**Background**
We make radio-controlled toys and want a ready-to-fly, palm-size quadcopter with a camera, for beginners who fly indoors and in calm air. Handset, charger and spares are sold separately. Our works moulds, stamps, machines, sprays and assembles. Suppliers cover castings, rubber, foam, wire, textiles, circuit boards, motors and batteries.

**Goals**
- 100,000 aircraft a year.
- 0.07 h (about 4 minutes) of hovering on one charge, while recording.
- Full lift of at least 1.5 times the flying weight.
- 2-megapixel pictures and video, stored on a card that the user changes without tools.
- Flown against a flat upright wall from any side, the propellers must not touch it.
- No breakage in a 1 m drop on to a wooden floor.
- The user changes a propeller by hand and can tell which one belongs where. Whatever keeps the propellers off the wall can be replaced with a small screwdriver.
- The battery is changed without tools and without opening a cover.
- The pilot can tell front from rear in a dim room.

**Constraints**
- At most 160 × 160 mm in plan and 40 mm high, everything included.
- At most 55 g with battery.
- Battery: our standard lithium polymer pack, 3.7 V, 350 mAh, 25 C continuous and 50 C in bursts. It measures 40 × 20 × 7 mm, may swell by 0.7 mm in thickness, and has a two-pole plug of 2.0 mm pitch on its leads.
- Card: micro SD, 15 × 11 × 1 mm.
- Control: our 2.4 GHz handset, at up to 20 m.
- 0 to 40 °C, damp room air, no rain.
- Only the power leads and their plugs may hang outside the body.

## Design

**What four minutes asks of the rotors**

The pack fixes the energy, so mass and propeller size decide the flight time. I aim for 48 g, which is 12 g of lift per rotor at hover. The lift target of 1.5 times the weight asks 18 g.

A 55 mm propeller driven directly should lift 26 g at 26,400 rpm, an estimate still to be tested. Lift goes with speed squared, so hover needs 26,400 × √(12/26) = 18,000 rpm.

The plan limit rules out a much larger propeller. The rotor axes stand 67 mm apart lengthwise and 65 mm across, which leaves 12 and 10 mm between tips. The guards reach 39.2 mm past the axes. A 65 mm propeller with the same gaps needs 77 + 2 × 44.2 = 165 mm, over the 160 allowed. A 46 mm one fits, but hover power rises by 55/46, and an estimated 4.4 minutes falls to 3.7.

**The motor**

Each rotor has a 7 × 20 mm coreless brushed motor of 3.1 g, with two bronze bushes and no gears.

- Hover takes about 0.66 mN m against 0.8 rated.
- Full throttle takes 0.66 × 26/12 = 1.4 mN m. That is above the rating and under the 2.5 peak, so it is for short climbs only.

An 8.5 mm can of the same length scales to 4.6 g, so the aircraft gains 6 g and hover power rises by (54/48)^1.5 = 1.19. At equal efficiency, flight time drops to 3.7 minutes. A 6 × 15 mm can has 0.55 of the volume and roughly 0.44 mN m of continuous torque, too little to hover.

**Two shells that close round the motors**

Open clips with leads along the arms would save a shell, but the brief wants the wiring inside. So the frame is two ABS mouldings that meet at 16.5 mm above the floor. The upper one has 1 mm walls, the lower one 1.2 mm.

Each motor stands on a boss in the lower shell and passes through a ring in the upper one. Four flats in the ring are 6.94 mm apart and grip the 7 mm can against rotation. Four hooks reach 1 mm over its top. Boss and hooks are 20.0 mm apart for a 20 mm can, so a long can holds the seam open and a short one has end play. The boss must be lowered by the can's length tolerance, which the supplier must state, and carry small ribs that crush to take it up. They aren't in the model yet.

Pressing on a propeller may take 65 N, an estimate. The boss has 5.7 mm² round its screw hole, so it sees about 11 MPa.

**Guards that are also the feet**

A full ring round each propeller, 3 mm clear and 2.9 mm wide, would be 66.8 mm across. Neighbours 65 mm apart would overlap, so the frame would have to grow. The brief asks only for flat walls, and an arc on the outer sides is enough for them. It stands 6.9 mm beyond the propeller sideways and 11.7 mm fore and aft.

Each guard is one ABS moulding with a foot under the motor, a channel strut and a post. Landing loads pass straight up from foot to motor boss. One screw holds the foot.

A push on the arc at 30.8 mm would lever that short peg loose. A brace on the upper frame therefore drops a stud through a shelf in the post, 17.7 mm up. The stud takes (30.8 − 3)/(17.7 − 3) = 1.9 times the push. The posts end at 35.5 mm and the hubs at 32.7 mm, so an overturned aircraft rests on its posts.

**A bay for a pack that swells**

A pack on top would put the canopy in the user's way. It goes low in the middle instead and slides in from the tail. The bay is 8.3 mm high: 7 for the pack, 0.7 for swelling, 0.5 for the retaining ribs and 0.1 of play.

An acetal leaf presses the pack down with about 1 N, ahead of the first rib. That rib's front face slopes at 30°, so the pack can be pulled out. The roof is the floor of a tub that carries the flight board. The belly's screw holes stop 0.6 mm short of the pack.

**Camera, card and canopy**

The camera sits in a chin block and the recorder board in a belly tray, joined by a flat lead in a duct. The card enters from the left, with a hollow for a fingernail. The belly clears the floor by 3.5 mm.

The chin is 7 mm wide inside, so it needs a 6 × 6 mm camera head. An 8 mm head will not go in.

The sprayed ABS canopy clips under two lugs. Its tail hook is square and its nose hook is a ramp that lets go. Each hook bends 0.5 mm over about 6 mm of length, about 2% strain. A black trim piece is cemented on top.

**Propellers that come off by hand**

The propellers are nylon (PA6), pressed on a plain 1 mm shaft with a 0.95 mm bore. The bore stretches by 5%, more than ABS would stand. One raised bar marks the clockwise propeller and two the other, with matching bars beside the motors.

**Moulding**

At 100,000 a year, one tool at a shot a minute needs about 1,700 hours. Printing a frame in an hour would need 100,000. All the plastic pieces are moulded, with draft on the tall walls. Pins from below form the motor bores and the undersides of the hooks, so these need no slides. The lens opening does need one.

**Current and leads**

Full throttle draws 4 × 1.9 + 0.4 = 8 A, and the pack gives 25 × 0.35 = 8.75 A. With all motors at their 3.2 A limit the draw is 13.2 A, within the 17.5 A burst.

Motor and lamp leads run inside the arms and through slots into the tub, up to the flight board. Blue lamps in front and red ones behind shine through the smoked lower shell, and upward through a 3 × 3 mm opening over each in the black upper one. A wire aerial lies round the nose. There is no switch: the battery plug isolates everything.

**Assembly and service**

1. Lay the upper frame on its back. Put in motors, lamps and leads, close the lower frame and drive ten screws.
2. Screw on the wired camera and recorder unit.
3. Press in the leaf, fit the flight board, solder the leads from above and plug in the recorder.
4. Add the guards, canopy and propellers, then the pack.

A guard comes off with one screw. A motor needs the shells opened and its leads unsoldered.

**Check against the brief**

- **Size:** met, about 145 × 134 × 35.5 mm against 160 × 160 × 40.
- **Mass:** met as modelled, 48 g against the 55 allowed. The changes below may bring it to about 50 g, still to be weighed.
- **Hover time:** likely missed, to be tested. At an estimated 1.1 A per motor, 0.35/(4 × 1.1 + 0.4) = 0.073 h, and that empties the pack. An early low-voltage stop could miss the target: one that leaves over 4% of the charge does. The frame must be worked out for a 60 mm propeller, which fits at 72 + 2 × 41.7 = 155 mm, and the motor wound slower to match, as hover then takes 0.66 × 60/55 × 50/48 = 0.75 mN m. At 50 g, a guess that allows for the changes in this list, that gives 0.35/(4 × 1.1 × 55/60 × (50/48)^1.5 + 0.4) = 0.075 h, of which the stop may leave 6%, so it is still to be tested.
- **Lift:** 4 × 26/48 = 2.2 times the weight at 3.7 V by estimate, to be tested. The slower winding and the added weight lower it, so the test must include them.
- **Flat wall:** met at rest, with 6.9 mm at the closest side. In a hard knock the arc may bend inward by only 3 mm before it meets a blade, so that is to be tested. The guards are open between the rotors, so a chair leg can still reach a blade. So can a finger or a face. That protection is missed, so each arc must run on and clip to its neighbours, at some cost in weight. Loose ends would let a light push bend the arc into a blade, and how far the closed ring gives is to be tested.
- **1 m drop:** to be tested, at 0.048 × 9.81 × 1 = 0.47 J.
- **Propeller change:** the marks match, but the bars are only 0.15 mm high in dark plastic, so whether a beginner sees them is to be tested. The force is to be tested too, estimated at 50 to 65 N on and 30 N off. The plain press fit depends on a closely held bore.
- **Guard change:** met for the guard itself, with one screw. Its brace is part of the upper frame, so a broken one means unsoldering the leads. That part is missed, so the brace must become a separate, screwed piece. Whether one guard still comes off alone once the arcs are clipped together is to be tested.
- **Card change:** no tool is needed, but whether a fingernail can draw the card from its socket is to be tested.
- **Battery change:** no tool or cover is needed, but the pack stands only 1.6 mm out of its bay. Whether fingers can draw it out is to be tested.
- **Front and rear:** met as modelled. The lamp colours show from the side and from below, and from above through the openings. A closed black ridge would hide them there. Each lamp is 5.1 mm long and 2.5 mm of it lie covered, so 5.1 − 2.5 = 2.6 mm of its bulb stay in sight. The openings cut the ridges of the arms, so the drop test must include them.
- **2-megapixel recording:** to be tested. The supplier must confirm a sensor in the 6 × 6 mm head.
- **Radio at 20 m:** to be tested.
- **Temperature and damp:** to be tested, mainly on the propeller fit and on the battery plug. That carries nearly 5 A at hover and 8 A at full throttle, while plugs of 2.0 mm pitch are commonly rated at 2 to 3 A. Such an overload can melt the plug and burn a hand. A safe plug is missed, so both halves need contacts rated for 8 A. Will the buyer accept them on the standard pack and its charger, and another pitch if none are made at 2.0 mm? The model that follows doesn't have these contacts, the joined guards, the screwed braces, the motor bosses' crush ribs or the 60 mm propeller with its slower motor yet, and all five changes hold up its release.
- **Wiring:** met. Only the power leads and their plugs hang outside.
- **Volume:** met for moulding. Guards and propellers come two of a kind per aircraft, so a single-cavity tool needs 200,000/60 = 3,300 of the year's 8,760 hours. Assembly isn't shown: its hours and work places must be worked out, with at least 22 screws and 16 motor and lamp leads on each aircraft.

design.py (build123d, millimetres) builds the pieces and their assembly, and ends with product, the parts list, where each made piece names the folder of its shop programs. Its other words: bodies: what moves as one, the first standing still; joins: how the copies of a body hold; joints: a tree, each at 0 in the pose drawn; flexible: thin and springy; cables: drawn only; order: each copy with the way it comes from, and how far; show: about six seconds of the product at work; yearly: how many are made in a year; spec: the ratings, loads, sizes and flows of such a product; aside: pushed off its place meanwhile; drives: what moves each axis; balances: it walks, flies, swims or balances. Part 1 of 2:

FILE: design.py
"""I Drone a palm-size camera quadcopter. +x is the nose, +y its left side; the feet stand on z = 0."""
import functools
import math

from build123d import *


# ---- The whole aircraft ----
POD_X, POD_Y = 33.5, 32.5  # rotor axes from the centre
ARM_ANGLE = 45
BLADE_ANGLE = 40
SEAM = 16.5  # where the two frames meet
WALL, LOW_WALL = 1.0, 1.2  # of the upper frame and the guards, and of what lies under the seam
DRAFT = 1.0
LEAN = math.tan(math.radians(DRAFT))
PLAY = 0.1  # on each side of a moulded fit

# ---- Tapping screws, 1.4 mm; sizes ----
SCREW_D, HEAD_D, HEAD_H = 1.4, 2.7, 1.15
PILOT_D, CLEAR_D, WELL_D, BOSS_D, SPIGOT_D = 1.1, 1.6, 2.9, 2.9, 2.8
SHORT_SCREW_L, SCREW_L = 3.5, 4
POST_R = 2.65  # thick enough round its screw to fill

# ---- Coreless motor 7 x 20, and its pod. Along an arm, u counts outward from the rotor axis ----
MOTOR_D, MOTOR_L, SHAFT_D, SHAFT_OUT = 7.0, 20.0, 1.0, 5.0
MOTOR_Z = 6.0
MOTOR_GRIP = 0.06  # across four flats in the collar's closed ring, which grip the can; the prongs are not bent
MOTOR_TOP = MOTOR_Z + MOTOR_L
TERMINALS, TERMINAL_L = [(-2.0, -0.45), (-2.0, 0.45)], 0.9  # under the end cap
COLLAR_TOP = 22.0
COLLAR = [(6.4, SEAM), (6.15, 20.4), (5.7, 20.6), (5.55, 21.6), (5.1, COLLAR_TOP)]  # radius, height
RING_Z = 20.0  # underside of that ring
COLLAR_ROOM = [(5.4, SEAM - 1), (5.15, RING_Z - 0.4), (4.6, RING_Z)]
PRONG_W, PRONG_SLOT, PRONG_R, PRONG_TOP, HOOK_R = 3.3, 0.9, 4.7, 27.0, 2.5
CUP_Z, CUP_STEP = 3.7, 7.7
CUP = [(4.0, CUP_Z), (4.6, CUP_Z + 0.5), (4.67, CUP_STEP), (5.1, CUP_STEP), (5.8, SEAM)]
CUP_ROOM = [(3.55, CUP_Z + LOW_WALL), (3.6, 8.4), (4.2, 9.0), (4.95, SEAM + 1.5)]
VENT_Z, VENT_W, VENT_ANGLE = 10.0, 2.7, 52
WIRE_WAY_U, WIRE_WAY_D = -3.4, 4.4  # the swelling on the cup's inner side, in which the motor's leads rise
WIRE_WAY = [(1.25, CUP_Z + LOW_WALL), (1.3, 8.8), (1.75, 11.5), (1.8, 14)]  # its inside, with a funnel that gathers them
PEG_Z, PEG_D = 2.2, 3.1  # carries the guard's foot

# ---- Arms: u, half width, height of the ridge or of the belly ----
ARM_TOP = [(-35, 6.0, 21.3), (-5, 3.5, 20.6)]
ARM_BELLY = [(-37, 6.15, 13.2), (-29, 5.5, 13.4), (-22, 4.9, 13.5), (-15, 4.3, 13.7), (-11, 4.0, 13.3), (-8, 3.7, 12.0), (-6, 3.4, 10.0), (-3.7, 3.0, 7.9)]
ARM_PADS, PAD_H = [(-22, -16), (-15.6, -11.5)], 0.25  # they run from the ridge round the flank to the keel
ARM_SCREW_U, ARM_SEAT = -15.0, 15.5
STUB_END = 15.5
STUB_TOP = [(4.5, 3.4, 20.9), (STUB_END, 3.1, 20.8)]
STUB_BELLY = [(3.7, 2.9, 7.9), (6.2, 3.2, 10.2), (8.5, 3.25, 12.1), (12, 3.2, 13.6), (STUB_END, 3.1, 14.3)]
STUB_SCREW_U, STUB_SEAT = 11.0, 14.5
LAMP_U, LAMP_D, LAMP_RIM_D, LAMP_RIM_H = -22.5, 3.0, 3.8, 1.0  # 3 mm LED
LAMP_WINDOW, LAMP_WINDOW_W = (-20.0, -17.0), 3.0  # the opening in the ridge, over the LED's bulb
CRADLE_L, CRADLE_W = 3.3, 4.7
PINCH_W = 1.1  # of the slots that keep two thin leads side by side, or one power lead
KEEPER_U, KEEPER_Z = -8.5, (16.9, 18.3)  # a slotted rib holds the motor's leads in line with the cup's funnel
PORT_U, PORT_Z = -33.0, 19.6  # the slot by which an arm's leads enter the tub, above the cell's way
MARK_U, MARK_R, MARK_PITCH, MARK_W, MARK_L, MARK_H = 7.5, 5.6, 1.1, 0.5, 2.0, 0.15  # one bar stands for the propellers' A, two for B, on the blade and beside its pod

# ---- Round centre of the frames ----
DISC_R, DECK_Z = 15.2, 21.2
DISC_SCREW_Y, DISC_SEAT, SPIGOT_Z = 13.2, 14.7, 15.6
TUB = [(12.4, 7.0), (9.1, 10.3)]  # front left corner of the tub under the canopy, whose floor roofs the cell's bay
TUB_END = TUB[0][0] + LOW_WALL
BOARD_Z, BOARD_T = 21.5, 0.8  # the flight board lies over the tub
FLIGHT_BOARD = [(13.2, 7.0), (6.5, 9.9), (-11.0, 9.9), (-13.2, 7.7)]  # left half of its outline
BOARD_SCREW_X, BOARD_SCREW_Y, BOARD_HOLE_D = -10.0, 7.9, 1.7
BOARD_SCREWS = [(0, BOARD_SCREW_Y), (0, -BOARD_SCREW_Y), (BOARD_SCREW_X, 0)]
SUPPLY_PADS = [(-9.9, 3.7), (-9.9, -3.7)]  # plus, minus
MOTOR_PADS, LAMP_PADS, AERIAL_PAD = [(10.2, 6.5), (6.3, 8.6)], [(8.9, 7.2), (7.6, 7.9)], (12.0, -3.6)  # the first two in the front left corner
HEADER_X, HEADER_Y, HEADER_PITCH = 10.4, 2.9, 0.8  # the recorder's socket, JST SUR with three poles
HEADER_L, HEADER_W, HEADER_H = 2.7, 4.6, 1.75
CAMERA_PLUG_L, CAMERA_PLUG_W, CAMERA_PLUG_H, CAMERA_PLUG_GRIP = 3.0, 3.8, 1.4, 0.04  # a friction lock
NOTCH_HALF_W = 5.5  # the rim's notches, for the hooks and the leads
CATCH_X, CATCH_Z, CATCH_W = 14.2, 18.6, 5.0  # a lug on each end of the tub, under which the canopy's hooks catch
BARB = 0.5
HOOKS = {1: (3.0, 0.35), -1: (CATCH_W, 0.05)}  # width and drop of the barb: the tail's holds square, the nose's is a ramp and lets the canopy go
PLUG_WAY_L, PLUG_WAY_W = 1.85, 4.6  # the slot in the nose through which the recorder's plug goes up

CELL_L, CELL_W, CELL_H, CELL_SWELL = 40.0, 20.0, 7.0, 0.7
FLOOR_Z = 8.1
BAY_Z = FLOOR_Z + LOW_WALL
BAY_HALF_W, BAY_FRONT, BAY_REAR = 10.2, 17.2, -21.5
BAY_NOSE = BAY_FRONT + LOW_WALL
CELL_X = BAY_FRONT - 0.3 - CELL_L / 2
MOUTH_L, MOUTH_W = 1.5, 0.5  # lead-in of the side walls
TONGUE_TIP = -32.0
TONGUE_RIBS = [(-24.3, 30), (-26.4, 60), (-28.6, 60)]  # x, and the slope of the front face: the cell is drawn out over the first
TONGUE_RIB_L, TONGUE_RIB_H = 7.6, 0.5
CELL_ROOF = BAY_Z + TONGUE_RIB_H + CELL_H + CELL_SWELL + PLAY  # a swollen cell still rides over the ribs
TUB_Z = CELL_ROOF + WALL
SPRING_W, SPRING_T, SPRING_GRIP = 5.0, 1.2, 0.03  # a leaf holds the cell down; its root is pressed on the flight board's rear boss
SPRING_ROOT, SPRING_CREST, SPRING_END = (-12.3, -7.8), 5.0, 6.5
SPRING_PRELOAD = 0.45  # it is drawn as moulded, so far into the cell, which it presses with 1 N
ROOF_WINDOW = (-4.0, SPRING_END + 0.7, SPRING_W / 2 + 0.5)  # rear, front, half width
FLOOR_WINDOW = (-15.6, 5.9, 8.0, 7.2)  # x, y, length, width

# ---- Nose and belly ----
CHIN_TOP = 13.0
NOSE = {SEAM: [(17, 11.3), (19.5, 10.6), (23, 9.0), (27, 6.5), (30, 3.2), (31.1, 0)],
        CHIN_TOP: [(17, 9.8), (19.5, 9.0), (23, 7.1), (27, 5.0), (29.7, 2.6), (30.7, 0)]}
CHEEK_Z = 10.3
CHEEK = [(17, 8.4), (19, 7.6), (21, 6.0), (22.5, 4.2), (23.5, 2.0), (24, 0)]
BELLY_Z, BELLY_SEAT, BELLY_BOSS_Z = 3.5, 4.7, 5.4
CAMERA_POSTS = [(16.1, 9.0), (16.1, -9.0)]
CASE_POSTS = [(-8.4, 9.0), (-8.4, -9.0), (-22.0, 0)]
CHIN_X, CHIN_HALF_W, CHIN_Z = 25.6, 4.7, 4.4
BLOCK_REAR, BLOCK_FRONT = 13.9, 17.3
LENS_Z, LENS_HOLE_D = 8.4, 3.2
CAMERA_W, CAMERA_L, BARREL_D = 6.0, 3.7, 5.0
CAMERA_X = CHIN_X - LOW_WALL - 2 * PLAY - CAMERA_L
PAD_L, PAD_T, PAD_RECESS = 3.0, 2.5, 0.2  # foam on the camera head, squeezed to 1.8
TRAY_REAR, TRAY_FRONT, TRAY_HALF_W = -10.4, 9.6, 10.0
BAR_REAR, BAR_FRONT, BAR_WAIST = -21.0, -16.0, -17.5
DUCT_Z, DUCT_HALF_W = 6.0, 5.6  # covers the camera's flat lead
CARD_SLOT_W, CARD_SLOT_Z = 12.2, (4.55, 6.4)  # micro SD, 11 x 15 x 1 at its lip, which hangs lower than the socket
CARD_SILL_L = 2.8  # the sill runs on into the floor, under the whole lip
NAIL_R, NAIL_DEPTH = 3.5, 2.4  # a fingernail reaches the card's lip
CASE_VENTS, CASE_VENT_W = [((0.2, -6.4), 11, -4), ((-1.2, -2.3), 12.5, -16)], 1.2  # centre, length, angle
RECORDER_Z = 6.3
RECORDER = [(8.2, 8.6), (-5.6, 8.6), (-5.6, 6.2), (-9.0, 6.2)]  # left half of its outline
FEED_PADS, FLEX_X = [(3.6, 5.7), (3.6, 6.7), (3.6, 7.7)], 6.9
FLEX_HEAD_L, FLEX_HEAD_W = 5.0, 12.5  # the camera's flat lead is 6 wide, and ends in this head with its 24 fingers
DUCT_MOUTH_X, DUCT_MOUTH_HALF_W = FLEX_X + FLEX_HEAD_L, FLEX_HEAD_W / 2 + 3 * PLAY  # inside the duct, where it widens for that head
CHIP_X, CHIP_ROOM, CHIP_RECESS = -1.5, 8.0, 0.25  # the bay's floor is hollowed over the recorder's chip
RECORDER_STOPS = [(-3.6, 7.8), (-3.6, -7.8), (6.9, 7.8), (6.9, -7.8)]

# ---- Canopy: x, crown, then (y, z) of shoulder, bevel, crease, ledge and hem ----
CANOPY = [
    (-24, 25.6, (9.9, 26.6), (10.5, 26.0), (10.9, 24.5), (11.3, 24.0), (11.6, 15.5)),
    (-15, 26.7, (10.0, 27.4), (10.6, 26.7), (11.1, 24.8), (11.6, 24.2), (12.1, 15.5)),
    (-7, 27.3, (9.8, 27.9), (10.5, 27.0), (11.1, 24.8), (11.7, 24.1), (12.6, 15.5)),
    (0, 27.5, (9.1, 27.9), (9.9, 26.9), (10.8, 24.6), (11.6, 23.8), (12.8, 15.5)),
    (8, 27.2, (7.9, 27.4), (8.7, 26.3), (10.1, 23.7), (11.1, 22.8), (12.6, 15.5)),
    (14, 26.4, (6.8, 26.2), (7.6, 25.2), (9.2, 22.1), (10.3, 21.2), (12.0, 15.0)),
    (19, 25.1, (6.1, 24.3), (6.8, 23.4), (8.6, 20.0), (9.6, 19.1), (11.2, 14.0)),
    (23, 23.4, (5.9, 21.6), (6.5, 20.8), (8.0, 18.0), (8.7, 17.1), (10.0, 12.5)),
    (27, 20.9, (5.6, 18.2), (6.1, 17.4), (7.2, 15.0), (7.7, 14.2), (8.6, 10.5)),
    (30, 18.0, (5.0, 14.5), (5.4, 13.8), (6.2, 11.9), (6.6, 11.2), (7.2, 8.5)),
    (32, 15.0, (4.4, 11.4), (4.8, 10.8), (5.4, 9.4), (5.7, 8.8), (6.2, 7.0)),
]
CANOPY_WALL = [(0.5, 1.0), (0.95, 0.55), (1.0, 0.4), (1.0, 0.35), (1.05, 0.5)]  # how far in and down the inside lies at those five
CANOPY_T = 1.15
HORN, NOTCH, TAIL_SILL = (-22.4, 9.9), (-18.7, 5.6), 20.2
EYE, EYE_L, EYE_W, EYE_ANGLE = (17.7, 6.95), 5.8, 1.3, -6
HOOK_X, HOOK_T = CATCH_X + PLAY, 0.9

# ---- Spine ----
SPINE_EDGE = [(-18.7, 5.5), (-12.7, 5.9), (-4.7, 5.9), (0.6, 5.4), (8.6, 4.4), (14, 3.3), (19, 2.0)]
SPINE_T, SPINE_TIP, SPINE_STEP_X, SPINE_STEP = 1.0, -31.3, -3.7, 0.3
SPINE_LINE = [(-33, 25.9), (-24, 26.2), (-15, 26.8), (-7, 27.3), (0, 27.5), (8, 27.2), (14, 26.4), (20, 24.8)]
CHEVRONS, CHEVRON_W = (-16.3, -12.2, -8.1), 1.9
CHEVRON = [(0, 0), (1.9, 3.0), (0.9, 5.0)]  # left half, from its point
DIAMONDS, DIAMOND_L, DIAMOND_W, DIAMOND_H = [(0.2, 0), (0.2, 3.5), (0.2, -3.5), (7.7, 0), (14.3, 0)], 5.0, 2.1, 0.4
DIMPLE_X, DIMPLE_D = 4.2, 1.4
SPINE_PEGS, SPINE_PEG_D, SPINE_PEG_Z = (-2.0, 6.0), 1.5, 24.2

# ---- Guard: the strut in (u, z), the arc in (x, y) from its rotor axis ----
FOOT_R, STRUT_HALF_W = 2.75, 2.75
ARC_Z, ARC_T, POST_TOP = 30.3, 1.0, 35.5
ARC_TOP = ARC_Z + ARC_T
STRUT_BACK = [(1.5, 1.5), (10, 2.5), (15, 3.6), (20, 5.3), (25.5, 8.5), (30.5, 13.8), (33.5, 20.2), (34.8, 26), (35.2, ARC_TOP)]
STRUT_EDGE = [(5.7, 4.8), (10, 5.4), (15, 6.6), (20, 8.7), (25.2, 12.8), (28.3, 18.2), (29.8, 24), (30.5, ARC_TOP)]
UPRIGHT_U = 4.85
STRUT_SLOTS, STRUT_SLOT_W = [(6.8, 14.5), (17.3, 25.8)], 2.4
POST_WINDOW, POST_WINDOW_W = (20.0, 27.0), 2.6
STUD_U, STUD_D, STUD_Z, SHELF_Z = 30.4, 2.8, 11.6, 17.2
SHELF = (28.0, 32.8)
CLAW_OUT = [(-11.4, 29.5), (-3, 33.3), (5, 34.4), (15, 32.5), (26, 26), (31.6, 19.5)]
CLAW_IN = [(28.2, 16.9), (23, 23), (12, 29.8), (4, 31.5), (-4, 30.9), (-10.9, 28.5)]
CLAW_BEAD, BEAD_W, BEAD_H = [[(-5.5, 31.5), (0, 33.2), (6, 33.6), (14, 31.9), (22.6, 27.2)], [(21.0, 25.6), (12, 30.5), (5, 32.1), (0, 32.1), (-5.3, 31.1)]], 0.6, 0.2
NECK = [(32.0, 19.7), (36.2, 11.0), (30.3, 9.8), (27.8, 16.7)]
TAB = [(29.6, 10.5), (37.1, 12.0), (38.6, 4.0), (39.2, -4.2), (31.7, -5.0), (31.0, 3.0)]
TAB_T, TAB_SLOT = 1.5, ((34.7, 3.2), 11.4, 3.1, -81)  # centre, length, width, angle
TAB_RIM, TAB_RECESS = 0.7, 0.3  # underneath

# ---- Braces: each runs on from a stub of the upper frame to its guard's post ----
BRACE = [(STUB_END - 0.5, 2.95, 20.65, 14.5), (SHELF[0] - 0.3, 1.95, 20.5, 16.0)]  # u, half width, top, bottom
BRACE_NICK_L, BRACE_NICK_Z = 1.4, 20.25
BRACE_POCKETS, BRACE_POCKET_W = (17.7, 20.4, 23.1, 25.8), 1.7

# ---- Propeller: radius, chord, rise of the leading edge over the trailing one, thickness ----
HUB_Z, HUB_H, HUB_D, BLADE_Z = 27.6, 4.9, 3.6, 2.8
HUB_BORE = 0.95
BLADE = [(1.0, 2.7, 2.8, 1.1), (4, 4.8, 2.6, 0.95), (8, 6.2, 2.0, 0.8), (14, 7.0, 1.55, 0.7), (20, 6.6, 1.3, 0.7), (24, 5.9, 1.1, 0.65), (27.5, 4.9, 0.9, 0.65)]
BLADE_EDGE, BLADE_CAMBER, BLADE_CORNER = 0.35, 0.05, 1.2

# ---- Power plugs, 2.0 pitch (51005 on the cell, 51006 on the aircraft) ----
SLEEVE_L, PLUG_L, PLUG_W, PLUG_H = 9.0, 8.0, 6.0, 3.6
LEAD_D, WIRE_D, FEED_D = 1.3, 0.6, 0.4  # power leads; motors, lamps and aerial; recorder
SOCKET_AT = Location((-41.3, 8.6, 13.3), (0, 0, 0)) * Rot(0, 0, 217) * Rot(0, 17, 0)
PLUG_AT = Location((-40.0, -18.3, 7.0), (0, 0, 0)) * Rot(0, 0, 146) * Rot(0, 10, 0)

ARM_AT = Location((POD_X, POD_Y, 0), ARM_ANGLE)  # the front left arm
CORNERS = [(1, 1), (1, -1), (-1, -1), (-1, 1)]  # front left, front right, rear right, rear left
ARMS_AT = [Location((a * POD_X, b * POD_Y, 0), math.degrees(math.atan2(b, a))) for a, b in CORNERS]


# ---- Sketches ----
def outline(plane, *runs):
    """A closed sketch on a plane. A run is a corner, or a list of points: three make an arc, more a spline."""
    edges, ends = [], []
    for run in runs:
        points = [plane.from_local_coords(p) for p in (run if isinstance(run, list) else [run])]
        if len(points) == 3:
            edges.append(Edge.make_three_point_arc(*points))
        elif len(points) > 3:
            edges.append(Edge.make_spline(points))
        ends.append((points[0], points[-1], edges.pop() if len(points) > 2 else None))
    for (_, last, curve), (first, _, _) in zip(ends, ends[1:] + ends[:1]):
        edges += [curve] * (curve is not None) + ([Edge.make_line(last, first)] if (last - first).length > 1e-6 else [])
    return Face(Wire(edges))


def level(z):
    return Plane.XY.offset(z)


def station(x):
    return Plane.YZ.offset(x)


def other_side(points):
    """The same run on the other side of the first axis, backward."""
    return [(a, -b) for a, b in reversed(points)]


def other_hand(points):
    """The same run on the other side of the second axis, backward."""
    return [(-a, b) for a, b in reversed(points)]


def turned(profile, x=0, y=0):
    """The half section of a round body about the upright through x, y."""
    return outline(Plane.XZ, (0, profile[0][1]), *profile, (0, profile[-1][1])).moved(Location((x, y, 0)))


def round_body(profile, x=0, y=0, mode=Mode.ADD):
    revolve(turned(profile, x, y), Axis((x, y, 0), (0, 0, 1)), mode=mode)


def rectangle(z, x0, x1, y0, y1, grow=0.0):
    return outline(level(z), (x0 - grow, y0 - grow), (x1 + grow, y0 - grow), (x1 + grow, y1 + grow), (x0 - grow, y1 + grow))


def block(x0, x1, y0, y1, z0, z1, mode=Mode.ADD):
    """A drafted block, of these sizes at z0 and narrower toward z1."""
    face = rectangle(z0, x0, x1, y0, y1)
    if abs(z1 - z0) <= 2.5:  # low walls go without draft
        extrude(face, abs(z1 - z0), dir=(0, 0, math.copysign(1, z1 - z0)), mode=mode)
    else:
        loft([face, rectangle(z1, x0, x1, y0, y1, -LEAN * abs(z1 - z0))], ruled=True, mode=mode)


def pin(x, y, d, z0, z1, mode=Mode.ADD):
    """A drafted pin or boss, d across at its free end z0 and wider toward z1."""
    round_body([(d / 2, z0), (d / 2 + LEAN * abs(z1 - z0) * 0.6, z1)], x, y, mode)


def pilot(x, y, z0, z1):
    """A tapping screw's hole, with a lead-in at its mouth z0."""
    way = math.copysign(1, z1 - z0)
    round_body([(SCREW_D / 2 + 0.05, z0), (PILOT_D / 2, z0 + way * 0.3), (PILOT_D / 2, z1)], x, y, Mode.SUBTRACT)


def well(x, y, z0, seat, z1):
    """The well for a screw's head from z0 up to its seat, and the shank's hole on to z1."""
    round_body([(WELL_D / 2 + LEAN * (seat - z0), z0), (WELL_D / 2, seat), (CLEAR_D / 2, seat), (CLEAR_D / 2, z1)], x, y, Mode.SUBTRACT)


def between(rows, at, column):
    """A size between two rows of a table."""
    a, b = next(((a, b) for a, b in zip(rows, rows[1:]) if at <= b[0]), rows[-2:])
    return a[column] + (b[column] - a[column]) * (at - a[0]) / (b[0] - a[0])


def even(rows, count):
    """Rows at even steps, on curves that pass through the given ones and never overshoot them."""
    steps = [math.hypot(b[0] - a[0], max(abs(v - u) for u, v in zip(a[1:], b[1:]))) for a, b in zip(rows, rows[1:])]
    rates = [[(v - u) / h for u, v in zip(a, b)] for a, b, h in zip(rows, rows[1:], steps)]
    slopes = [rates[0], *([2 * p * q / (p + q) if p * q > 0 else 0 for p, q in zip(a, b)] for a, b in zip(rates, rates[1:])), rates[-1]]
    out = []
    for i in range(count):
        s, k = i * sum(steps) / (count - 1), 0
        while k < len(steps) - 1 and s > steps[k]:
            s, k = s - steps[k], k + 1
        t, h = s / steps[k], steps[k]
        out.append([(1 + 2 * t) * (1 - t) ** 2 * a + t * (1 - t) ** 2 * h * p + t * t * (3 - 2 * t) * b + t * t * (t - 1) * h * q for a, b, p, q in zip(rows[k], rows[k + 1], slopes[k], slopes[k + 1])])
    return out


def inset(points, by):
    """An open run moved to its left by so much."""
    moved = []
    for k, (a, b) in enumerate(points):
        (a0, b0), (a1, b1) = points[max(k - 1, 0)], points[min(k + 1, len(points) - 1)]
        step = by / math.hypot(a1 - a0, b1 - b0)
        moved.append((a - (b1 - b0) * step, b + (a1 - a0) * step))
    return moved


def bow(a, middle, b):
    return Edge.make_spline([a, middle, b], parameters=[0, 0.5, 1])


def four(quarter):
    """The front left quarter of a frame, and its mirror images."""
    with BuildPart() as whole:
        add(quarter)
        mirror(about=Plane.XZ)
        mirror(about=Plane.YZ)
    return whole.part


def on_arm(u):
    """Where the front left arm's middle line is at u."""
    return tuple((ARM_AT * Pos(u, 0)).position)[:2]


# ---- Upper frame ----
def ridge_section(u, half, top, wall=0.0):
    low, half, top = SEAM - bool(wall), half - wall, top - 1.3 * wall
    land, crest = SEAM + 0.6 - 0.4 * wall, 0.6 - 0.3 * wall
    return outline(station(u), (half + 0.03, low), (half, land), [(crest, top - crest / 2), (0, top), (-crest, top - crest / 2)], (-half, land), (-half - 0.03, low))


def arch_section(u, half, top, wall=0.0):
    low, half, top = SEAM - bool(wall), half - wall, top - wall
    spring = top - 0.85 * half
    return outline(station(u), (half + 0.02 * bool(wall), low), [(half - 0.12, spring), (0, top), (0.12 - half, spring)], (-half - 0.02 * bool(wall), low))


def pad_section(u):
    half, top = between(ARM_TOP, u, 1), between(ARM_TOP, u, 2)
    y, z, flank = -0.8, top - 0.5, -half - 0.8 * PAD_H
    return outline(station(u), (y, z - 0.4), (y, z + PAD_H), (flank, SEAM + 0.75), (flank - 0.02, SEAM), (0.4 - half, SEAM), (0.4 - half, SEAM + 0.5))


def dome_section(wall=0.0):
    r = DISC_R - wall
    low = [(r + 0.03, SEAM - 1)] if wall else []
    shoulder = [(r - 0.03, SEAM + 0.9 - 0.1 * wall), (r - 0.8 + 0.25 * wall, 19.2 - 0.65 * wall), (12.4 - 0.3 * wall, 20.3 - wall)]
    return outline(Plane.XZ, (0, SEAM - bool(wall)), *low, (r, SEAM), shoulder, (11.3 - 0.4 * wall, DECK_Z - wall), (0, DECK_Z - wall))


@functools.cache
def upper_arm(wall=0.0):
    """One arm of the upper frame with its collar and stub; with a wall, the room inside."""
    with BuildPart() as arm:
        (u0, *root), tip = ARM_TOP
        loft([ridge_section(u0 + wall, *root, wall), ridge_section(*tip, wall)], ruled=True)
        start, (u1, *end) = STUB_TOP
        loft([arch_section(*start, wall), arch_section(u1 + 0.1 - wall, *end, wall)], ruled=True)
        split(bisect_by=Plane((u1 - wall, 0, SEAM), z_dir=(1, 0, LEAN)), keep=Keep.BOTTOM)
        round_body([(r + WALL - wall, z + WALL - wall) for r, z in COLLAR_ROOM] if wall else COLLAR)
    return arm.part


@functools.cache
def upper_skin():
    """The front left quarter of the upper frame as a solid body."""
    with BuildPart() as skin:
        revolve(dome_section(), Axis.Z, 90)
        add(upper_arm().moved(ARM_AT))
    return skin.part


def lamp_seat():
    """The LED's half section along the arm, with play."""
    body, rim = LAMP_D / 2 + PLAY, LAMP_RIM_D / 2 + PLAY
    u0, u1 = LAMP_U - PLAY, LAMP_U + LAMP_RIM_H + PLAY
    return outline(level(SEAM), (u0 - 2, 0), (u0 - 2, body), (u0, body), (u0, rim), (u1, rim), (u1, body), (u1 + 2, body), (u1 + 2, 0))


@functools.cache
def upper_arm_room():
    """The hollow of an upper arm, less the bosses, the ribs and the lamp's cradle that stand in it."""
    with BuildPart() as room:
        add(upper_arm(WALL))
        for u in (ARM_SCREW_U, STUB_SCREW_U):
            pin(u, 0, BOSS_D, SEAM, DECK_Z, Mode.SUBTRACT)
        block(STUB_SCREW_U, STUB_END, -0.5, 0.5, DECK_Z, SEAM - 1, Mode.SUBTRACT)
        middle = LAMP_U + LAMP_RIM_H / 2
        with BuildPart(mode=Mode.SUBTRACT):
            block(middle - CRADLE_L / 2, middle + CRADLE_L / 2, -CRADLE_W / 2, CRADLE_W / 2, DECK_Z, SEAM + 1)
            revolve(lamp_seat(), Axis((0, 0, SEAM), (1, 0, 0)), mode=Mode.SUBTRACT)
        with BuildPart(mode=Mode.SUBTRACT):
            block(KEEPER_U - WALL / 2, KEEPER_U + WALL / 2, -4, 4, DECK_Z, KEEPER_Z[0])
            extrude(pinch(KEEPER_U, 0, *KEEPER_Z), WALL, both=True, mode=Mode.SUBTRACT)
        block(*LAMP_WINDOW, -LAMP_WINDOW_W / 2, LAMP_WINDOW_W / 2, DECK_Z, SEAM + 1)  # the lamp shows from above
    return room.part


def pinch(x, y, mouth, end):
    """A slot for leads, with a lead-in at its mouth."""
    half, lead_in = PINCH_W / 2, math.copysign(0.3, end - mouth)
    edge = [(y + half, end), (y + half, mouth + lead_in), (y + half + 0.25, mouth)]
    return outline(station(x), *edge, *[(2 * y - a, z) for a, z in reversed(edge)])


def brace_section(u, half, top, bottom):
    spring = top - 0.85 * half
    taper = 0.25 * (SEAM - bottom)
    return outline(station(u), (half, SEAM), [(half - 0.12, spring), (0, top), (0.12 - half, spring)], (-half, SEAM), (taper - half, bottom), (half - taper, bottom))


def brace():
    """Its root grows out of the stub with a nick across the top, and its stud drops through the guard's shelf."""
    u, half, top, bottom = BRACE[-1]
    seat = SHELF_Z + WALL
    with BuildPart() as beam:
        loft([brace_section(*row) for row in BRACE], ruled=True)
        block(STUB_END - 1, STUB_END + PLAY, -4, 4, SEAM, SEAM - 2.5, Mode.SUBTRACT)
        nick = [(STUB_END - 1, BRACE_NICK_Z), (STUB_END + BRACE_NICK_L - 0.5, BRACE_NICK_Z), (STUB_END + BRACE_NICK_L + 0.5, DECK_Z), (STUB_END - 1, DECK_Z)]
        extrude(outline(Plane.XZ, *nick), 4, both=True, mode=Mode.SUBTRACT)
        with BuildPart():
            extrude(brace_section(u, half, top, bottom), STUD_U + 0.6 - u, dir=(1, 0, 0))
            block(u - 1, STUD_U + 2, -5, 5, 10, seat, Mode.SUBTRACT)
            for side in (1, -1):  # its corners are cut back, and one takes the mould's gate
                split(bisect_by=Plane((STUD_U + 0.6, side * (half - 0.5), 0), z_dir=(1, side, 0)), keep=Keep.BOTTOM)
        r = STUD_D / 2
        round_body([(r - 0.4, STUD_Z), (r - 0.08, STUD_Z + 0.3), (r, seat), (r - 0.02, seat + 0.6), (r - 0.7, top - 0.7)], STUD_U, 0)
        for x in BRACE_POCKETS:
            a = BRACE_POCKET_W / 2
            block(x - a, x + a, -a, a, 14, top - 1.2, Mode.SUBTRACT)
    return beam.part


def prongs():
    """Four forked prongs that hook over the motor's can."""
    with BuildPart() as one:
        side = [(2.8, COLLAR_TOP - 0.5), (PRONG_R, COLLAR_TOP - 0.5), (PRONG_R - 0.15, MOTOR_TOP), (PRONG_R - 0.7, PRONG_TOP), (HOOK_R, PRONG_TOP), (HOOK_R, MOTOR_TOP), (2.8, MOTOR_TOP)]
        extrude(outline(Plane.XZ, *side), PRONG_W, both=True)
        block(0, 2 * PRONG_R, -PRONG_W / 2, PRONG_W / 2, COLLAR_TOP - 1, PRONG_TOP + 1, Mode.INTERSECT)
        block(MOTOR_D / 2 - 0.3, 2 * PRONG_R, -PRONG_SLOT / 2 - 0.05, PRONG_SLOT / 2 + 0.05, MOTOR_TOP, COLLAR_TOP + 0.8, Mode.SUBTRACT)
        block(HOOK_R + 0.9, 2 * PRONG_R, -PRONG_SLOT / 2 - 0.05, PRONG_SLOT / 2 + 0.05, MOTOR_TOP, PRONG_TOP + 1, Mode.SUBTRACT)
    return [one.part.rotate(Axis.Z, 90 * k) for k in range(4)]


@functools.cache
def motor_seat():
    """A drafted bore with a lead-in, on up to the hooks, and its flats between the prongs."""
    r, tight = MOTOR_D / 2, (MOTOR_D - MOTOR_GRIP) / 2
    flat = outline(Plane.XZ, (r + 0.5, RING_Z - 0.1), (tight, RING_Z + 0.5), (tight, MOTOR_TOP), (r + 0.5, MOTOR_TOP))
    with BuildPart() as seat:
        round_body([(r + 0.45, RING_Z - 0.1), (r + PLAY, RING_Z + 0.3), (r + 0.04, MOTOR_TOP)])
        for k in range(4):
            extrude(flat.rotate(Axis.Z, 45 + 90 * k), 1, both=True, mode=Mode.SUBTRACT)
    return seat.part


def tub_plan(z, grow=0.0):
    """The front left quarter of the tub's inside, or so much further out."""
    (x0, y0), (x1, y1) = TUB
    corner = grow * math.tan(math.radians(ARM_ANGLE / 2))
    return outline(level(z), (-1, -1), (x0 + grow, -1), (x0 + grow, y0 + corner), (x1 + corner, y1 + grow), (-1, y1 + grow))


def port():
    """The slot in the tub's corner, and the hole in its floor through which the leads' ends go up."""
    with BuildPart() as way:
        extrude(pinch(PORT_U - 0.2, 0, CELL_ROOF, PORT_Z), WALL + 0.4, dir=(1, 0, 0))
        block(PORT_U - 1.7, PORT_U, -1.1, 1.1, CELL_ROOF, TUB_Z)
    return way.part


@functools.cache
def upper_quarter():
    with BuildPart() as fittings:
        add(prongs())
        for u0, u1 in ARM_PADS:
            loft([pad_section(u0), pad_section(u1)], ruled=True)
        add(brace())
    with BuildPart() as quarter:
        add(upper_skin())
        add(fittings.part.moved(ARM_AT))
        with BuildPart(mode=Mode.SUBTRACT):
            revolve(dome_section(WALL), Axis.Z, 90)
            add(upper_arm_room().moved(ARM_AT))
            loft([tub_plan(CELL_ROOF, WALL), tub_plan(BOARD_Z, WALL + LEAN * (BOARD_Z - CELL_ROOF))], ruled=True, mode=Mode.SUBTRACT)
            block(-1, 0.9, TUB[1][1], DISC_R, DECK_Z, CELL_ROOF, Mode.SUBTRACT)
        add(motor_seat().moved(ARM_AT), mode=Mode.SUBTRACT)
        # The tub, with a lug and a ledge for the flight board at its end
        extrude(rectangle(CELL_ROOF, TUB[0][0], TUB_END, 0, NOTCH_HALF_W), BOARD_Z - CELL_ROOF, dir=(0, 0, 1))
        notch = [(TUB_END, SEAM), (TUB_END, CATCH_Z), (TUB_END - LEAN * (BOARD_Z - CATCH_Z), BOARD_Z), (DISC_R + 1, BOARD_Z), (DISC_R + 1, SEAM)]
        extrude(outline(Plane.XZ, *notch), NOTCH_HALF_W, both=True, mode=Mode.SUBTRACT)
        loft([tub_plan(TUB_Z), tub_plan(BOARD_Z, LEAN * (BOARD_Z - TUB_Z))], ruled=True, mode=Mode.SUBTRACT)
        extrude(outline(Plane.XZ, (TUB_END, CATCH_Z), (CATCH_X, CATCH_Z), (CATCH_X, CATCH_Z + 0.5), (TUB_END - PLAY, CATCH_Z + 2.2)), CATCH_W / 2, dir=(0, 1, 0))
        add(port().moved(ARM_AT), mode=Mode.SUBTRACT)
        with BuildPart(mode=Mode.ADD):
            # Spigots locate the lower frame, and a boss carries the flight board
            pin(0, DISC_SCREW_Y, SPIGOT_D, SPIGOT_Z, SEAM + 2.4)
            pin(*on_arm(STUB_SCREW_U), SPIGOT_D, SPIGOT_Z, SEAM + 0.5)
            pin(0, BOARD_SCREW_Y, BOSS_D, BOARD_Z, TUB_Z - 0.2)
            block(-0.6, 0.6, BOARD_SCREW_Y, TUB[1][1] + WALL / 2, TUB_Z - 0.2, TUB_Z + 2.2)
            split(bisect_by=Plane.YZ, keep=Keep.TOP)
        pilot(*on_arm(ARM_SCREW_U), SEAM, ARM_SEAT + SCREW_L + 0.5)
        pilot(*on_arm(STUB_SCREW_U), SPIGOT_Z, STUB_SEAT + SCREW_L + 0.5)
        pilot(0, DISC_SCREW_Y, SPIGOT_Z, DISC_SEAT + SCREW_L + 0.5)
        pilot(0, BOARD_SCREW_Y, BOARD_Z, BOARD_Z + BOARD_T - SHORT_SCREW_L - 0.5)
    return quarter.part


def pod_marks(count):
    """Bars across a stub's crown."""
    with BuildPart() as bars:
        for k in range(count):
            u = MARK_U + k * MARK_PITCH
            top = between(STUB_TOP, u, 2)
            block(u - MARK_W / 2, u + MARK_W / 2, -MARK_L / 2, MARK_L / 2, top - WALL / 2, top + MARK_H)
    return bars.part


@functools.cache
def make_upper_frame():
    with BuildPart() as frame:
        add(four(upper_quarter()))
        # The cell's way, the window for its spring, and the spring's seat round the rear boss
        block(BAY_REAR, BAY_NOSE + 2, -BAY_HALF_W - PLAY, BAY_HALF_W + PLAY, SEAM, CELL_ROOF, Mode.SUBTRACT)
        rear, front, half = ROOF_WINDOW
        block(rear, front, -half, half, CELL_ROOF, TUB_Z, Mode.SUBTRACT)
        block(WALL / 2 - TUB_END, BOARD_SCREW_X + 0.5, -SPRING_W / 2, SPRING_W / 2, TUB_Z - 0.2, BOARD_Z - SPRING_T)
        round_body([(BOSS_D / 2 + 0.04, TUB_Z - 0.2), (BOSS_D / 2, BOARD_Z - SPRING_T), (BOSS_D / 2, BOARD_Z)], BOARD_SCREW_X)
        pilot(BOARD_SCREW_X, 0, BOARD_Z, BOARD_Z + BOARD_T - SHORT_SCREW_L - 0.5)
        # Two slots pinch the power leads, and the flight board shuts them
        for _, y in SUPPLY_PADS:
            extrude(pinch(WALL / 2 - TUB_END, y, BOARD_Z, BOARD_Z - LEAD_D - PLAY), WALL, both=True, mode=Mode.SUBTRACT)
        add([pod_marks(1 + k % 2).moved(place) for k, place in enumerate(ARMS_AT)])
    return frame.part


def spring_line(depth):
    """Root, crest and end of the cell's spring, at this share of its thickness from the underside."""
    root, crest = BOARD_Z - (1 - depth) * SPRING_T, BAY_Z + CELL_H - SPRING_PRELOAD + depth * SPRING_T
    return [(x, root) for x in SPRING_ROOT], [(SPRING_CREST - 1.8, crest + 0.35), (SPRING_CREST, crest), (SPRING_END, crest + 0.25)]


@functools.cache
def make_cell_spring():
    """Its long slope is the lead-in for the cell."""
    (root, under), (back, over) = spring_line(0), spring_line(1)
    r = (BOSS_D - SPRING_GRIP) / 2
    with BuildPart() as spring:
        extrude(outline(Plane.XZ, *root, under, over[::-1], *back[::-1]), SPRING_W / 2, both=True)
        round_body([(r + 0.2, BOARD_Z - SPRING_T), (r, BOARD_Z - SPRING_T + 0.3), (r, BOARD_Z)], BOARD_SCREW_X, 0, Mode.SUBTRACT)
    return spring.part


# ---- Lower frame ----
def bowl_section(u, half, bottom, wall=0.0):
    """Runs on past the seam, where it is half wide."""
    half, side = half - wall, bottom + 1.9 + 0.6 * wall
    rim, knee = half + 0.05, half - 0.05 * (SEAM - side)
    a, b, c, d = (Vector(u, y, z) for y, z in ((-rim, SEAM + 1), (-knee, side), (knee, side), (rim, SEAM + 1)))
    return Face(Wire([Edge.make_line(a, b), bow(b, (u, 0, bottom + wall), c), Edge.make_line(c, d), Edge.make_line(d, a)]))


def bowl(rows, count, wall):
    """A lower arm's loft. Where its belly sweeps down to the cup, the wall lies beside it too."""
    rows = [(u, half, z + wall * 0.25 * max(13 - z, 0) ** 0.7) for u, half, z in rows]
    loft([bowl_section(*row, wall) for row in even(rows, count)])


def lower_pads():
    """The arm's two pads, from the seam round to the keel."""
    rows = even(ARM_BELLY, 60)
    with BuildPart() as pads:
        for u0, u1 in ARM_PADS:
            loft([bowl_section(u, between(rows, u, 1), between(rows, u, 2), -0.8 * PAD_H) for u in (u0, (u0 + u1) / 2, u1)])
        split(bisect_by=Plane((0, -0.5, 0), z_dir=(0, 1, 0)), keep=Keep.BOTTOM)
    return pads.part


@functools.cache
def lower_arm(wall=0.0):
    """One arm of the lower frame with its cup and stub; with a wall, the room inside."""
    with BuildPart() as arm:
        bowl(ARM_BELLY, 12, wall)
        if wall:
            bowl([STUB_BELLY[0], STUB_BELLY[1], (STUB_SCREW_U - 2.9, *STUB_BELLY[2][1:])], 4, wall)
            round_body([(r + LOW_WALL - wall, z - LOW_WALL + wall) for r, z in CUP_ROOM])
            round_body([(r + (LOW_WALL - wall) / 2, z - (LOW_WALL - wall)) for r, z in WIRE_WAY], WIRE_WAY_U)
        else:
            bowl(STUB_BELLY, 7, wall)
            add(lower_pads())
            split(bisect_by=level(SEAM), keep=Keep.BOTTOM)
            round_body(CUP)
            r = WIRE_WAY_D / 2
            round_body([(r - 0.6, CUP_Z + 0.2), (r, CUP_Z + 0.8), (r + 0.1, 11.5)], WIRE_WAY_U)
            pin(0, 0, PEG_D, PEG_Z, CUP_Z + 0.5)
    return arm.part


def vents():
    """Four notches in a cup, through which the motor shows."""
    half = VENT_W / 2
    face = outline(station(3.5), (half + 0.15, SEAM + 1), (-half - 0.15, SEAM + 1), [(-half, VENT_Z + 0.6), (-half + 0.18, VENT_Z + 0.18), (-half + 0.6, VENT_Z)], [(half - 0.6, VENT_Z), (half - 0.18, VENT_Z + 0.18), (half, VENT_Z + 0.6)])
    notch = Solid.extrude(face, (3.2, 0, 0))
    return [notch.rotate(Axis.Z, a) for a in (VENT_ANGLE, -VENT_ANGLE, 180 - VENT_ANGLE, VENT_ANGLE - 180)]


@functools.cache
def lower_arm_room():
    """The hollow of a lower arm, less what stands in it."""
    with BuildPart() as room:
        add(lower_arm(LOW_WALL))
        pin(ARM_SCREW_U, 0, WELL_D + 1.5, SEAM - 0.5, 12, Mode.SUBTRACT)
        pin(ARM_SCREW_U, 0, BOSS_D, SEAM, SEAM - 1, Mode.SUBTRACT)
        pin(0, 0, BOSS_D, MOTOR_Z, CUP_Z, Mode.SUBTRACT)  # the motor stands on it
        middle = LAMP_U + LAMP_RIM_H / 2
        block(middle - CRADLE_L / 2, middle + CRADLE_L / 2, -CRADLE_W / 2, CRADLE_W / 2, 13, SEAM - 0.5, Mode.SUBTRACT)
        revolve(lamp_seat(), Axis((0, 0, SEAM), (1, 0, 0)))
        add(vents())
    return room.part


def saucer_section(wall=0.0):
    r = DISC_R - wall
    high = [(r + 0.03, SEAM + 1)] if wall else []
    return outline(Plane.XZ, (0, SEAM + bool(wall)), *high, (r, SEAM), [(r - 0.05, SEAM - 0.8), (r - 1.3 + 0.3 * wall, 13.5 + 0.75 * wall), (10.8, 12.3 + wall)], (0, 12.3 + wall))


def nose_section(z, edge, wall=0.0):
    edge = inset(edge + other_side(edge[:-1]), -wall)
    return outline(level(z), edge)


def bay_outline(z, wall, rear):
    """The bay's plan at z: its inside, or so much further out."""
    half, front = BAY_HALF_W + wall + LEAN * (z - BAY_Z), BAY_FRONT + wall + LEAN * (z - BAY_Z)
    r = 0.3 + wall
    k = r * (1 - math.sqrt(0.5))
    corner = [(front - r, half), (front - k, half - k), (front, half - r)]
    mouth = [(rear, half)] if wall else [(rear, half + MOUTH_W * (1 + 2 / MOUTH_L)), (rear + 2 + MOUTH_L, half)]
    return outline(level(z), *mouth, corner, other_side(corner), *other_side(mouth))


@functools.cache
def bay(wall):
    with BuildPart() as box:
        z0, z1 = BAY_Z - (BAY_Z - FLOOR_Z) * wall / LOW_WALL, SEAM + (wall < LOW_WALL)
        loft([bay_outline(z0, wall, BAY_REAR - 2 * (wall < LOW_WALL)), bay_outline(z1, wall, BAY_REAR + 0.3 - 2 * (wall < LOW_WALL))], ruled=True)
    return box.part


@functools.cache
def nose_room(wall=LOW_WALL):
    with BuildPart() as room:
        loft([nose_section(CHIN_TOP + wall, NOSE[CHIN_TOP], wall * 0.85), nose_section(SEAM, NOSE[SEAM], wall * 1.1)], ruled=True)
    return room.part


@functools.cache
def lower_quarter():
    """The front left quarter of the lower frame, outside the cell's bay."""
    with BuildPart() as quarter:
        revolve(saucer_section(), Axis.Z, 90)
        add(lower_arm().moved(ARM_AT))
        with BuildPart(mode=Mode.SUBTRACT):
            revolve(saucer_section(LOW_WALL), Axis.Z, 90)
            add(lower_arm_room().moved(ARM_AT))
            block(-1, BAY_NOSE + 3, -1, BAY_HALF_W + LOW_WALL + 0.26, 11.5, SEAM + 2, Mode.SUBTRACT)  # in here the bay's wall is drafted the other way
        with BuildPart():
            pin(0, DISC_SCREW_Y, WELL_D + 1.8, SEAM, 12)
            revolve(saucer_section(LOW_WALL / 2), Axis.Z, 90, mode=Mode.INTERSECT)
        extrude(bay_outline(11, LOW_WALL / 2, -1), 7, dir=(0, 0, 1), mode=Mode.SUBTRACT)
        for x, y in ((0, DISC_SCREW_Y), on_arm(STUB_SCREW_U)):
            round_body([(SPIGOT_D / 2 + PLAY, SPIGOT_Z), (SPIGOT_D / 2 + PLAY + 0.1, SEAM)], x, y, Mode.SUBTRACT)
        well(0, DISC_SCREW_Y, 11.5, DISC_SEAT, SEAM)
        pilot(POD_X, POD_Y, PEG_Z, MOTOR_Z)
        for u, seat in ((ARM_SCREW_U, ARM_SEAT), (STUB_SCREW_U, STUB_SEAT)):
            well(*on_arm(u), 11, seat, SEAM)
    return quarter.part


@functools.cache
def nose():
    with BuildPart() as body:
        loft([nose_section(CHEEK_Z, CHEEK), *[nose_section(z, NOSE[z]) for z in (CHIN_TOP, SEAM)]], ruled=True)
        block(BAY_FRONT - 2, 40, -CHIN_HALF_W - 0.25, CHIN_HALF_W + 0.25, CHEEK_Z - 1, CHIN_TOP, Mode.SUBTRACT)
    return body.part


@functools.cache
def lower_hull():
    """The cell's bay with the nose before it, the tongue behind it and the bosses under it."""
    with BuildPart() as hull:
        add(nose())
        add(nose_room(), mode=Mode.SUBTRACT)
        add(bay(LOW_WALL))
        add(bay(0), mode=Mode.SUBTRACT)
        # The cell rides over the tongue's ribs, and its spring presses it down ahead of the first
        half = BAY_HALF_W + 0.3
        extrude(outline(level(FLOOR_Z), (BAY_REAR + 0.5, half), (BAY_REAR, half), [(TONGUE_TIP + 2, 4.1), (TONGUE_TIP, 0), (TONGUE_TIP + 2, -4.1)], (BAY_REAR, -half), (BAY_REAR + 0.5, -half)), BAY_Z - FLOOR_Z, dir=(0, 0, 1))
        for x, angle in TONGUE_RIBS:
            ramp = TONGUE_RIB_H / math.tan(math.radians(angle))
            rib = outline(Plane.XZ, (x - 0.75, BAY_Z), (x - 0.15, BAY_Z + TONGUE_RIB_H), (x + 0.15, BAY_Z + TONGUE_RIB_H), (x + 0.15 + ramp, BAY_Z))
            extrude(rib, TONGUE_RIB_L / 2, both=True)
        x, y, length, width = FLOOR_WINDOW
        with BuildSketch(level(FLOOR_Z)):
            with Locations((x, y), (x, -y)):
                RectangleRounded(length, width, 0.8)
        extrude(amount=LOW_WALL, mode=Mode.SUBTRACT)
        # A tab closes the recorder case's notch above the card
        block(PLAY - CARD_SLOT_W / 2, CARD_SLOT_W / 2 - PLAY, TRAY_HALF_W - LOW_WALL, TRAY_HALF_W, FLOOR_Z + 0.1, CARD_SLOT_Z[1])
        # Bosses and stops for the camera housing and the recorder
        for x, y in CAMERA_POSTS + CASE_POSTS:
            pin(x, y, SPIGOT_D, BELLY_BOSS_Z, FLOOR_Z + 0.1)
            pilot(x, y, BELLY_BOSS_Z, BELLY_SEAT + SHORT_SCREW_L + 0.5)
        for x, y in RECORDER_STOPS:
            pin(x, y, 1.1, RECORDER_Z + BOARD_T, FLOOR_Z + 0.1)
        block(CHIP_X - CHIP_ROOM / 2, CHIP_X + CHIP_ROOM / 2, -CHIP_ROOM / 2, CHIP_ROOM / 2, FLOOR_Z, FLOOR_Z + CHIP_RECESS, Mode.SUBTRACT)
        # The recess for the camera's pad, and the way for the recorder's plug and leads
        x = BAY_NOSE + 0.15
        block(x + PLUG_WAY_L, CAMERA_X + PAD_L + PLAY, -CAMERA_W / 2 - PLAY, CAMERA_W / 2 + PLAY, CHIN_TOP, CHIN_TOP + PAD_RECESS, Mode.SUBTRACT)
        block(x, x + PLUG_WAY_L, -PLUG_WAY_W / 2, PLUG_WAY_W / 2, CHIN_TOP - 0.1, CHIN_TOP + LOW_WALL + 0.1, Mode.SUBTRACT)
    return hull.part


@functools.cache
def make_lower_frame():
    front = lower_quarter()
    with BuildPart() as rear:
        add(front.mirror(Plane.YZ))
        add(bay(LOW_WALL / 2), mode=Mode.SUBTRACT)
    with BuildPart() as frame:
        add([lower_hull(), front, rear.part, front.mirror(Plane.XZ), rear.part.mirror(Plane.XZ)])
    return frame.part


# ---- Canopy and spine ----
def canopy_section(x, crown, shoulder, bevel, crease, ledge, hem):
    halves = []
    for side in (1, -1):
        s, b, c, l, h = (Vector(x, side * y, z) for y, z in (shoulder, bevel, crease, ledge, hem))
        halves.append([Edge.make_line(s, b), bow(b, (b + c) / 2 - Vector(0, side * 0.08 * (c.Y * side - b.Y * side), 0), c), Edge.make_line(c, l), bow(l, (l + h) / 2 + Vector(0, side * 0.15 * (h.Y - l.Y) * side, 0), h)])
    top = bow((x, -shoulder[0], shoulder[1]), (x, 0, crown), (x, *shoulder))
    return Face(Wire([top, *halves[0], Edge.make_line((x, *hem), (x, -hem[0], hem[1])), *halves[1]]))


@functools.cache
def canopy_body(wall=0.0):
    """The canopy's outer body, on past the seam; with a wall, the room inside."""
    rows = []
    for x, crown, *points in CANOPY:
        behind = 0.65 * wall * max(x - 8, 0) / 24  # the nose slopes, so its wall lies behind it too
        inside = [(y - wall * a, z - wall * b) for (y, z), (a, b) in zip(points, CANOPY_WALL)]
        rows.append([x - behind, crown - wall, *(size for point in inside for size in point)])
    with BuildPart() as body:
        loft([canopy_section(x, crown, *zip(sizes[0::2], sizes[1::2])) for x, crown, *sizes in even(rows, 14)])
    return body.part

def stern(z, ahead=0.0):
    """Plan of what is cut away between the horns."""
    (x0, y0), (x1, y1) = HORN, NOTCH
    side = [(x1 + ahead, y1), (x0 + ahead, y0), (x0 + ahead, 16), (-40, 16)]
    return outline(level(z), *side, *other_side(side))


def spine_plan(z, grow=0.0):
    """The spine's plan on the canopy, on past its stern."""
    edge = [(x + grow * (x == SPINE_EDGE[-1][0]), y + grow) for x, y in SPINE_EDGE]
    rear = (SPINE_TIP - 1, edge[0][1])
    return outline(level(z), rear, edge, other_side(edge), (rear[0], -rear[1]))


def above_spine(drop, top=32):
    """Side view of what lies above the spine's face when that is lowered so far."""
    return outline(Plane.XZ, [(x, z - drop) for x, z in SPINE_LINE], (SPINE_LINE[-1][0], top), (SPINE_LINE[0][0], top))


def spine_z(x):
    line = Edge.make_spline([Vector(a, 0, z) for a, z in SPINE_LINE])
    return min((line @ (k / 500) for k in range(501)), key=lambda p: abs(p.X - x)).Z


def trough(grow, drop):
    """The recess for the spine, or the wall round it."""
    with BuildPart() as recess:
        extrude(spine_plan(20, grow), 11, dir=(0, 0, 1))
        extrude(above_spine(drop), 10, both=True, mode=Mode.INTERSECT)
    return recess.part


@functools.cache
def canopy_room(wall=CANOPY_T):
    with BuildPart() as room:
        add(canopy_body(wall))
        add(trough(PLAY + 0.9 * wall, SPINE_T + 0.9 * wall), mode=Mode.SUBTRACT)
        loft([stern(TAIL_SILL, wall + 0.1), stern(30, wall + 0.3)], ruled=True, mode=Mode.SUBTRACT)
    return room.part


def hook_section(side):
    x, top, drop = side * HOOK_X, spine_z(side * (HOOK_X + HOOK_T)) - SPINE_T - 0.4, HOOKS[side][1]
    barb, nose, end = side * (CATCH_X - BARB), CATCH_Z - drop, CELL_ROOF + PLAY
    return outline(Plane.XZ, (x + side * 0.08, top), (x, CATCH_Z + drop * PLAY / BARB), (barb, nose), (barb, end + 0.4), (barb + side * 0.4, end), (x + side * HOOK_T, end), (x + side * (HOOK_T + 0.12), top))


def hook_window(side):
    """Over each barb the roof is open, under the spine, so that the mould needs no slide."""
    (x0, x1), (width, drop) = sorted((side * (HOOK_X + 0.08), side * (HOOK_X - 1.0))), HOOKS[side]
    return rectangle(CATCH_Z - drop - 0.1, x0, x1, -width / 2, width / 2)


@functools.cache
def eyes():
    with BuildPart() as pair:
        with BuildSketch(level(SEAM + 1.5)):
            for side in (1, -1):
                with Locations((EYE[0], side * EYE[1])):
                    Ellipse(EYE_L / 2, EYE_W / 2, rotation=side * EYE_ANGLE)
        extrude(amount=10)
    return pair.part


@functools.cache
def frame_under_canopy():
    """The frame's centre and the roots of its arms, on which the canopy's hem lies."""
    with BuildPart() as quarter:
        revolve(dome_section(), Axis.Z, 90)
        (u0, *root), (u1, *tip) = ARM_TOP
        u = (u0 + u1) / 2
        loft([ridge_section(u0, *root).moved(ARM_AT), ridge_section(u, between(ARM_TOP, u, 1), between(ARM_TOP, u, 2)).moved(ARM_AT)], ruled=True)
    return four(quarter.part)


@functools.cache
def make_canopy():
    with BuildPart() as canopy:
        add(canopy_body())
        block(-40, 40, -20, 20, 0, SEAM, Mode.SUBTRACT)
        loft([stern(SEAM - 1, -0.1), stern(30, 0.15)], ruled=True, mode=Mode.SUBTRACT)
        add(canopy_room(), mode=Mode.SUBTRACT)
        add(trough(PLAY, SPINE_T), mode=Mode.SUBTRACT)
        add(frame_under_canopy(), mode=Mode.SUBTRACT)
        add(eyes(), mode=Mode.SUBTRACT)
        # Hooks under the tub's lugs, and sockets for the spine's pegs
        for side, (width, _) in HOOKS.items():
            extrude(hook_window(side), 12, dir=(0, 0, 1), mode=Mode.SUBTRACT)
            extrude(hook_section(side), width / 2, both=True)
        for x in SPINE_PEGS:
            seat = spine_z(x) - SPINE_T
            pin(x, 0, SPINE_PEG_D + 2.2, SPINE_PEG_Z, seat - 0.5)
            r = SPINE_PEG_D / 2 + PLAY
            round_body([(r, SPINE_PEG_Z), (r, seat - 0.5), (r + 0.4, seat + 0.3)], x, 0, Mode.SUBTRACT)
    return canopy.part


def tail_plan(z, less=0.0):
    """The spine's pointed tail."""
    (x, y), tip = SPINE_EDGE[0], SPINE_TIP + 1.6 * less
    x, y = x - PLAY - 0.2 - min(less, WALL) * (less > 0.5), y - 0.1 - 1.45 * less
    nib = 0.75 - 0.45 * less
    return outline(level(z), (x, y), [(tip + nib * 0.7, nib), (tip, 0), (tip + nib * 0.7, -nib)], (x, -y))


@functools.cache
def make_spine():
    with BuildPart() as spine:
        # The plate, and the tail with its skirt
        edge = SPINE_EDGE
        tail = (SPINE_EDGE[0][0] - 1, SPINE_EDGE[0][1] - 0.7)
        extrude(outline(level(20), tail, edge, other_side(edge), (tail[0], -tail[1])), 11, dir=(0, 0, 1))
        extrude(above_spine(SPINE_T), 10, both=True, mode=Mode.INTERSECT)
        loft([tail_plan(TAIL_SILL), tail_plan(28, 0.1)], ruled=True)
        extrude(above_spine(0), 10, both=True, mode=Mode.SUBTRACT)
        with BuildPart(mode=Mode.SUBTRACT):
            loft([tail_plan(TAIL_SILL - 1, WALL), tail_plan(28, WALL + 0.12)], ruled=True)
            extrude(above_spine(SPINE_T), 10, both=True, mode=Mode.SUBTRACT)
        # Ahead of the louvres the face steps up
        with BuildPart():
            front = [(SPINE_STEP_X - 0.9, 5.75)] + [(x, y - 0.1) for x, y in edge[3:-1]] + [(edge[-1][0] - 0.1, edge[-1][1] - 0.1)]
            extrude(outline(level(20), front, other_side(front), [(front[0][0], -front[0][1]), (SPINE_STEP_X, 0), front[0]]), 11, dir=(0, 0, 1))
            extrude(above_spine(SPINE_T / 2), 10, both=True, mode=Mode.INTERSECT)
            extrude(above_spine(-SPINE_STEP / 2), 10, both=True, mode=Mode.SUBTRACT)
        for x in CHEVRONS:
            line = other_side(CHEVRON[1:]) + CHEVRON
            slot = [(x + a - CHEVRON_W / 2, b) for a, b in line] + [(x + a + CHEVRON_W / 2, b) for a, b in reversed(line)]
            extrude(outline(level(24), *slot), 5, dir=(0, 0, 1), mode=Mode.SUBTRACT)
        for x, y in DIAMONDS:
            slope = (spine_z(x + 1) - spine_z(x - 1)) / 2
            base = Plane((x, y, spine_z(x)), x_dir=(1, 0, slope), z_dir=(-slope, 0, 1))
            corners = [(DIAMOND_L * 0.65, 0), (0, DIAMOND_W * 0.65), (-DIAMOND_L * 0.65, 0), (0, -DIAMOND_W * 0.65)]
            loft([outline(base, *corners), outline(base.offset(SPINE_STEP / 2 + DIAMOND_H), *[(a / 20, b / 20) for a, b in corners])], ruled=True)
        round_body([(DIMPLE_D / 2 - 0.2, spine_z(DIMPLE_X) - 0.05), (DIMPLE_D / 2 + 0.1, spine_z(DIMPLE_X) + 0.4)], DIMPLE_X, 0, Mode.SUBTRACT)
        for x in SPINE_PEGS:
            r = SPINE_PEG_D / 2
            round_body([(r - 0.3, SPINE_PEG_Z), (r, SPINE_PEG_Z + 0.3), (r, spine_z(x) - SPINE_T / 2)], x, 0)
    return spine.part


# ---- Camera housing and recorder case ----
def belly_posts(places):
    """Posts that take the lower frame's bosses from above and a screw from below."""
    for x, y in places:
        round_body([(POST_R - 0.4, BELLY_Z), (POST_R - 0.07, BELLY_Z + 0.35), (POST_R, FLOOR_Z)], x, y)
        round_body([(SPIGOT_D / 2 + PLAY, BELLY_BOSS_Z), (SPIGOT_D / 2 + PLAY + 0.03, FLOOR_Z - 0.3), (SPIGOT_D / 2 + PLAY + 0.3, FLOOR_Z)], x, y, Mode.SUBTRACT)
        well(x, y, BELLY_Z, BELLY_SEAT, BELLY_BOSS_Z)
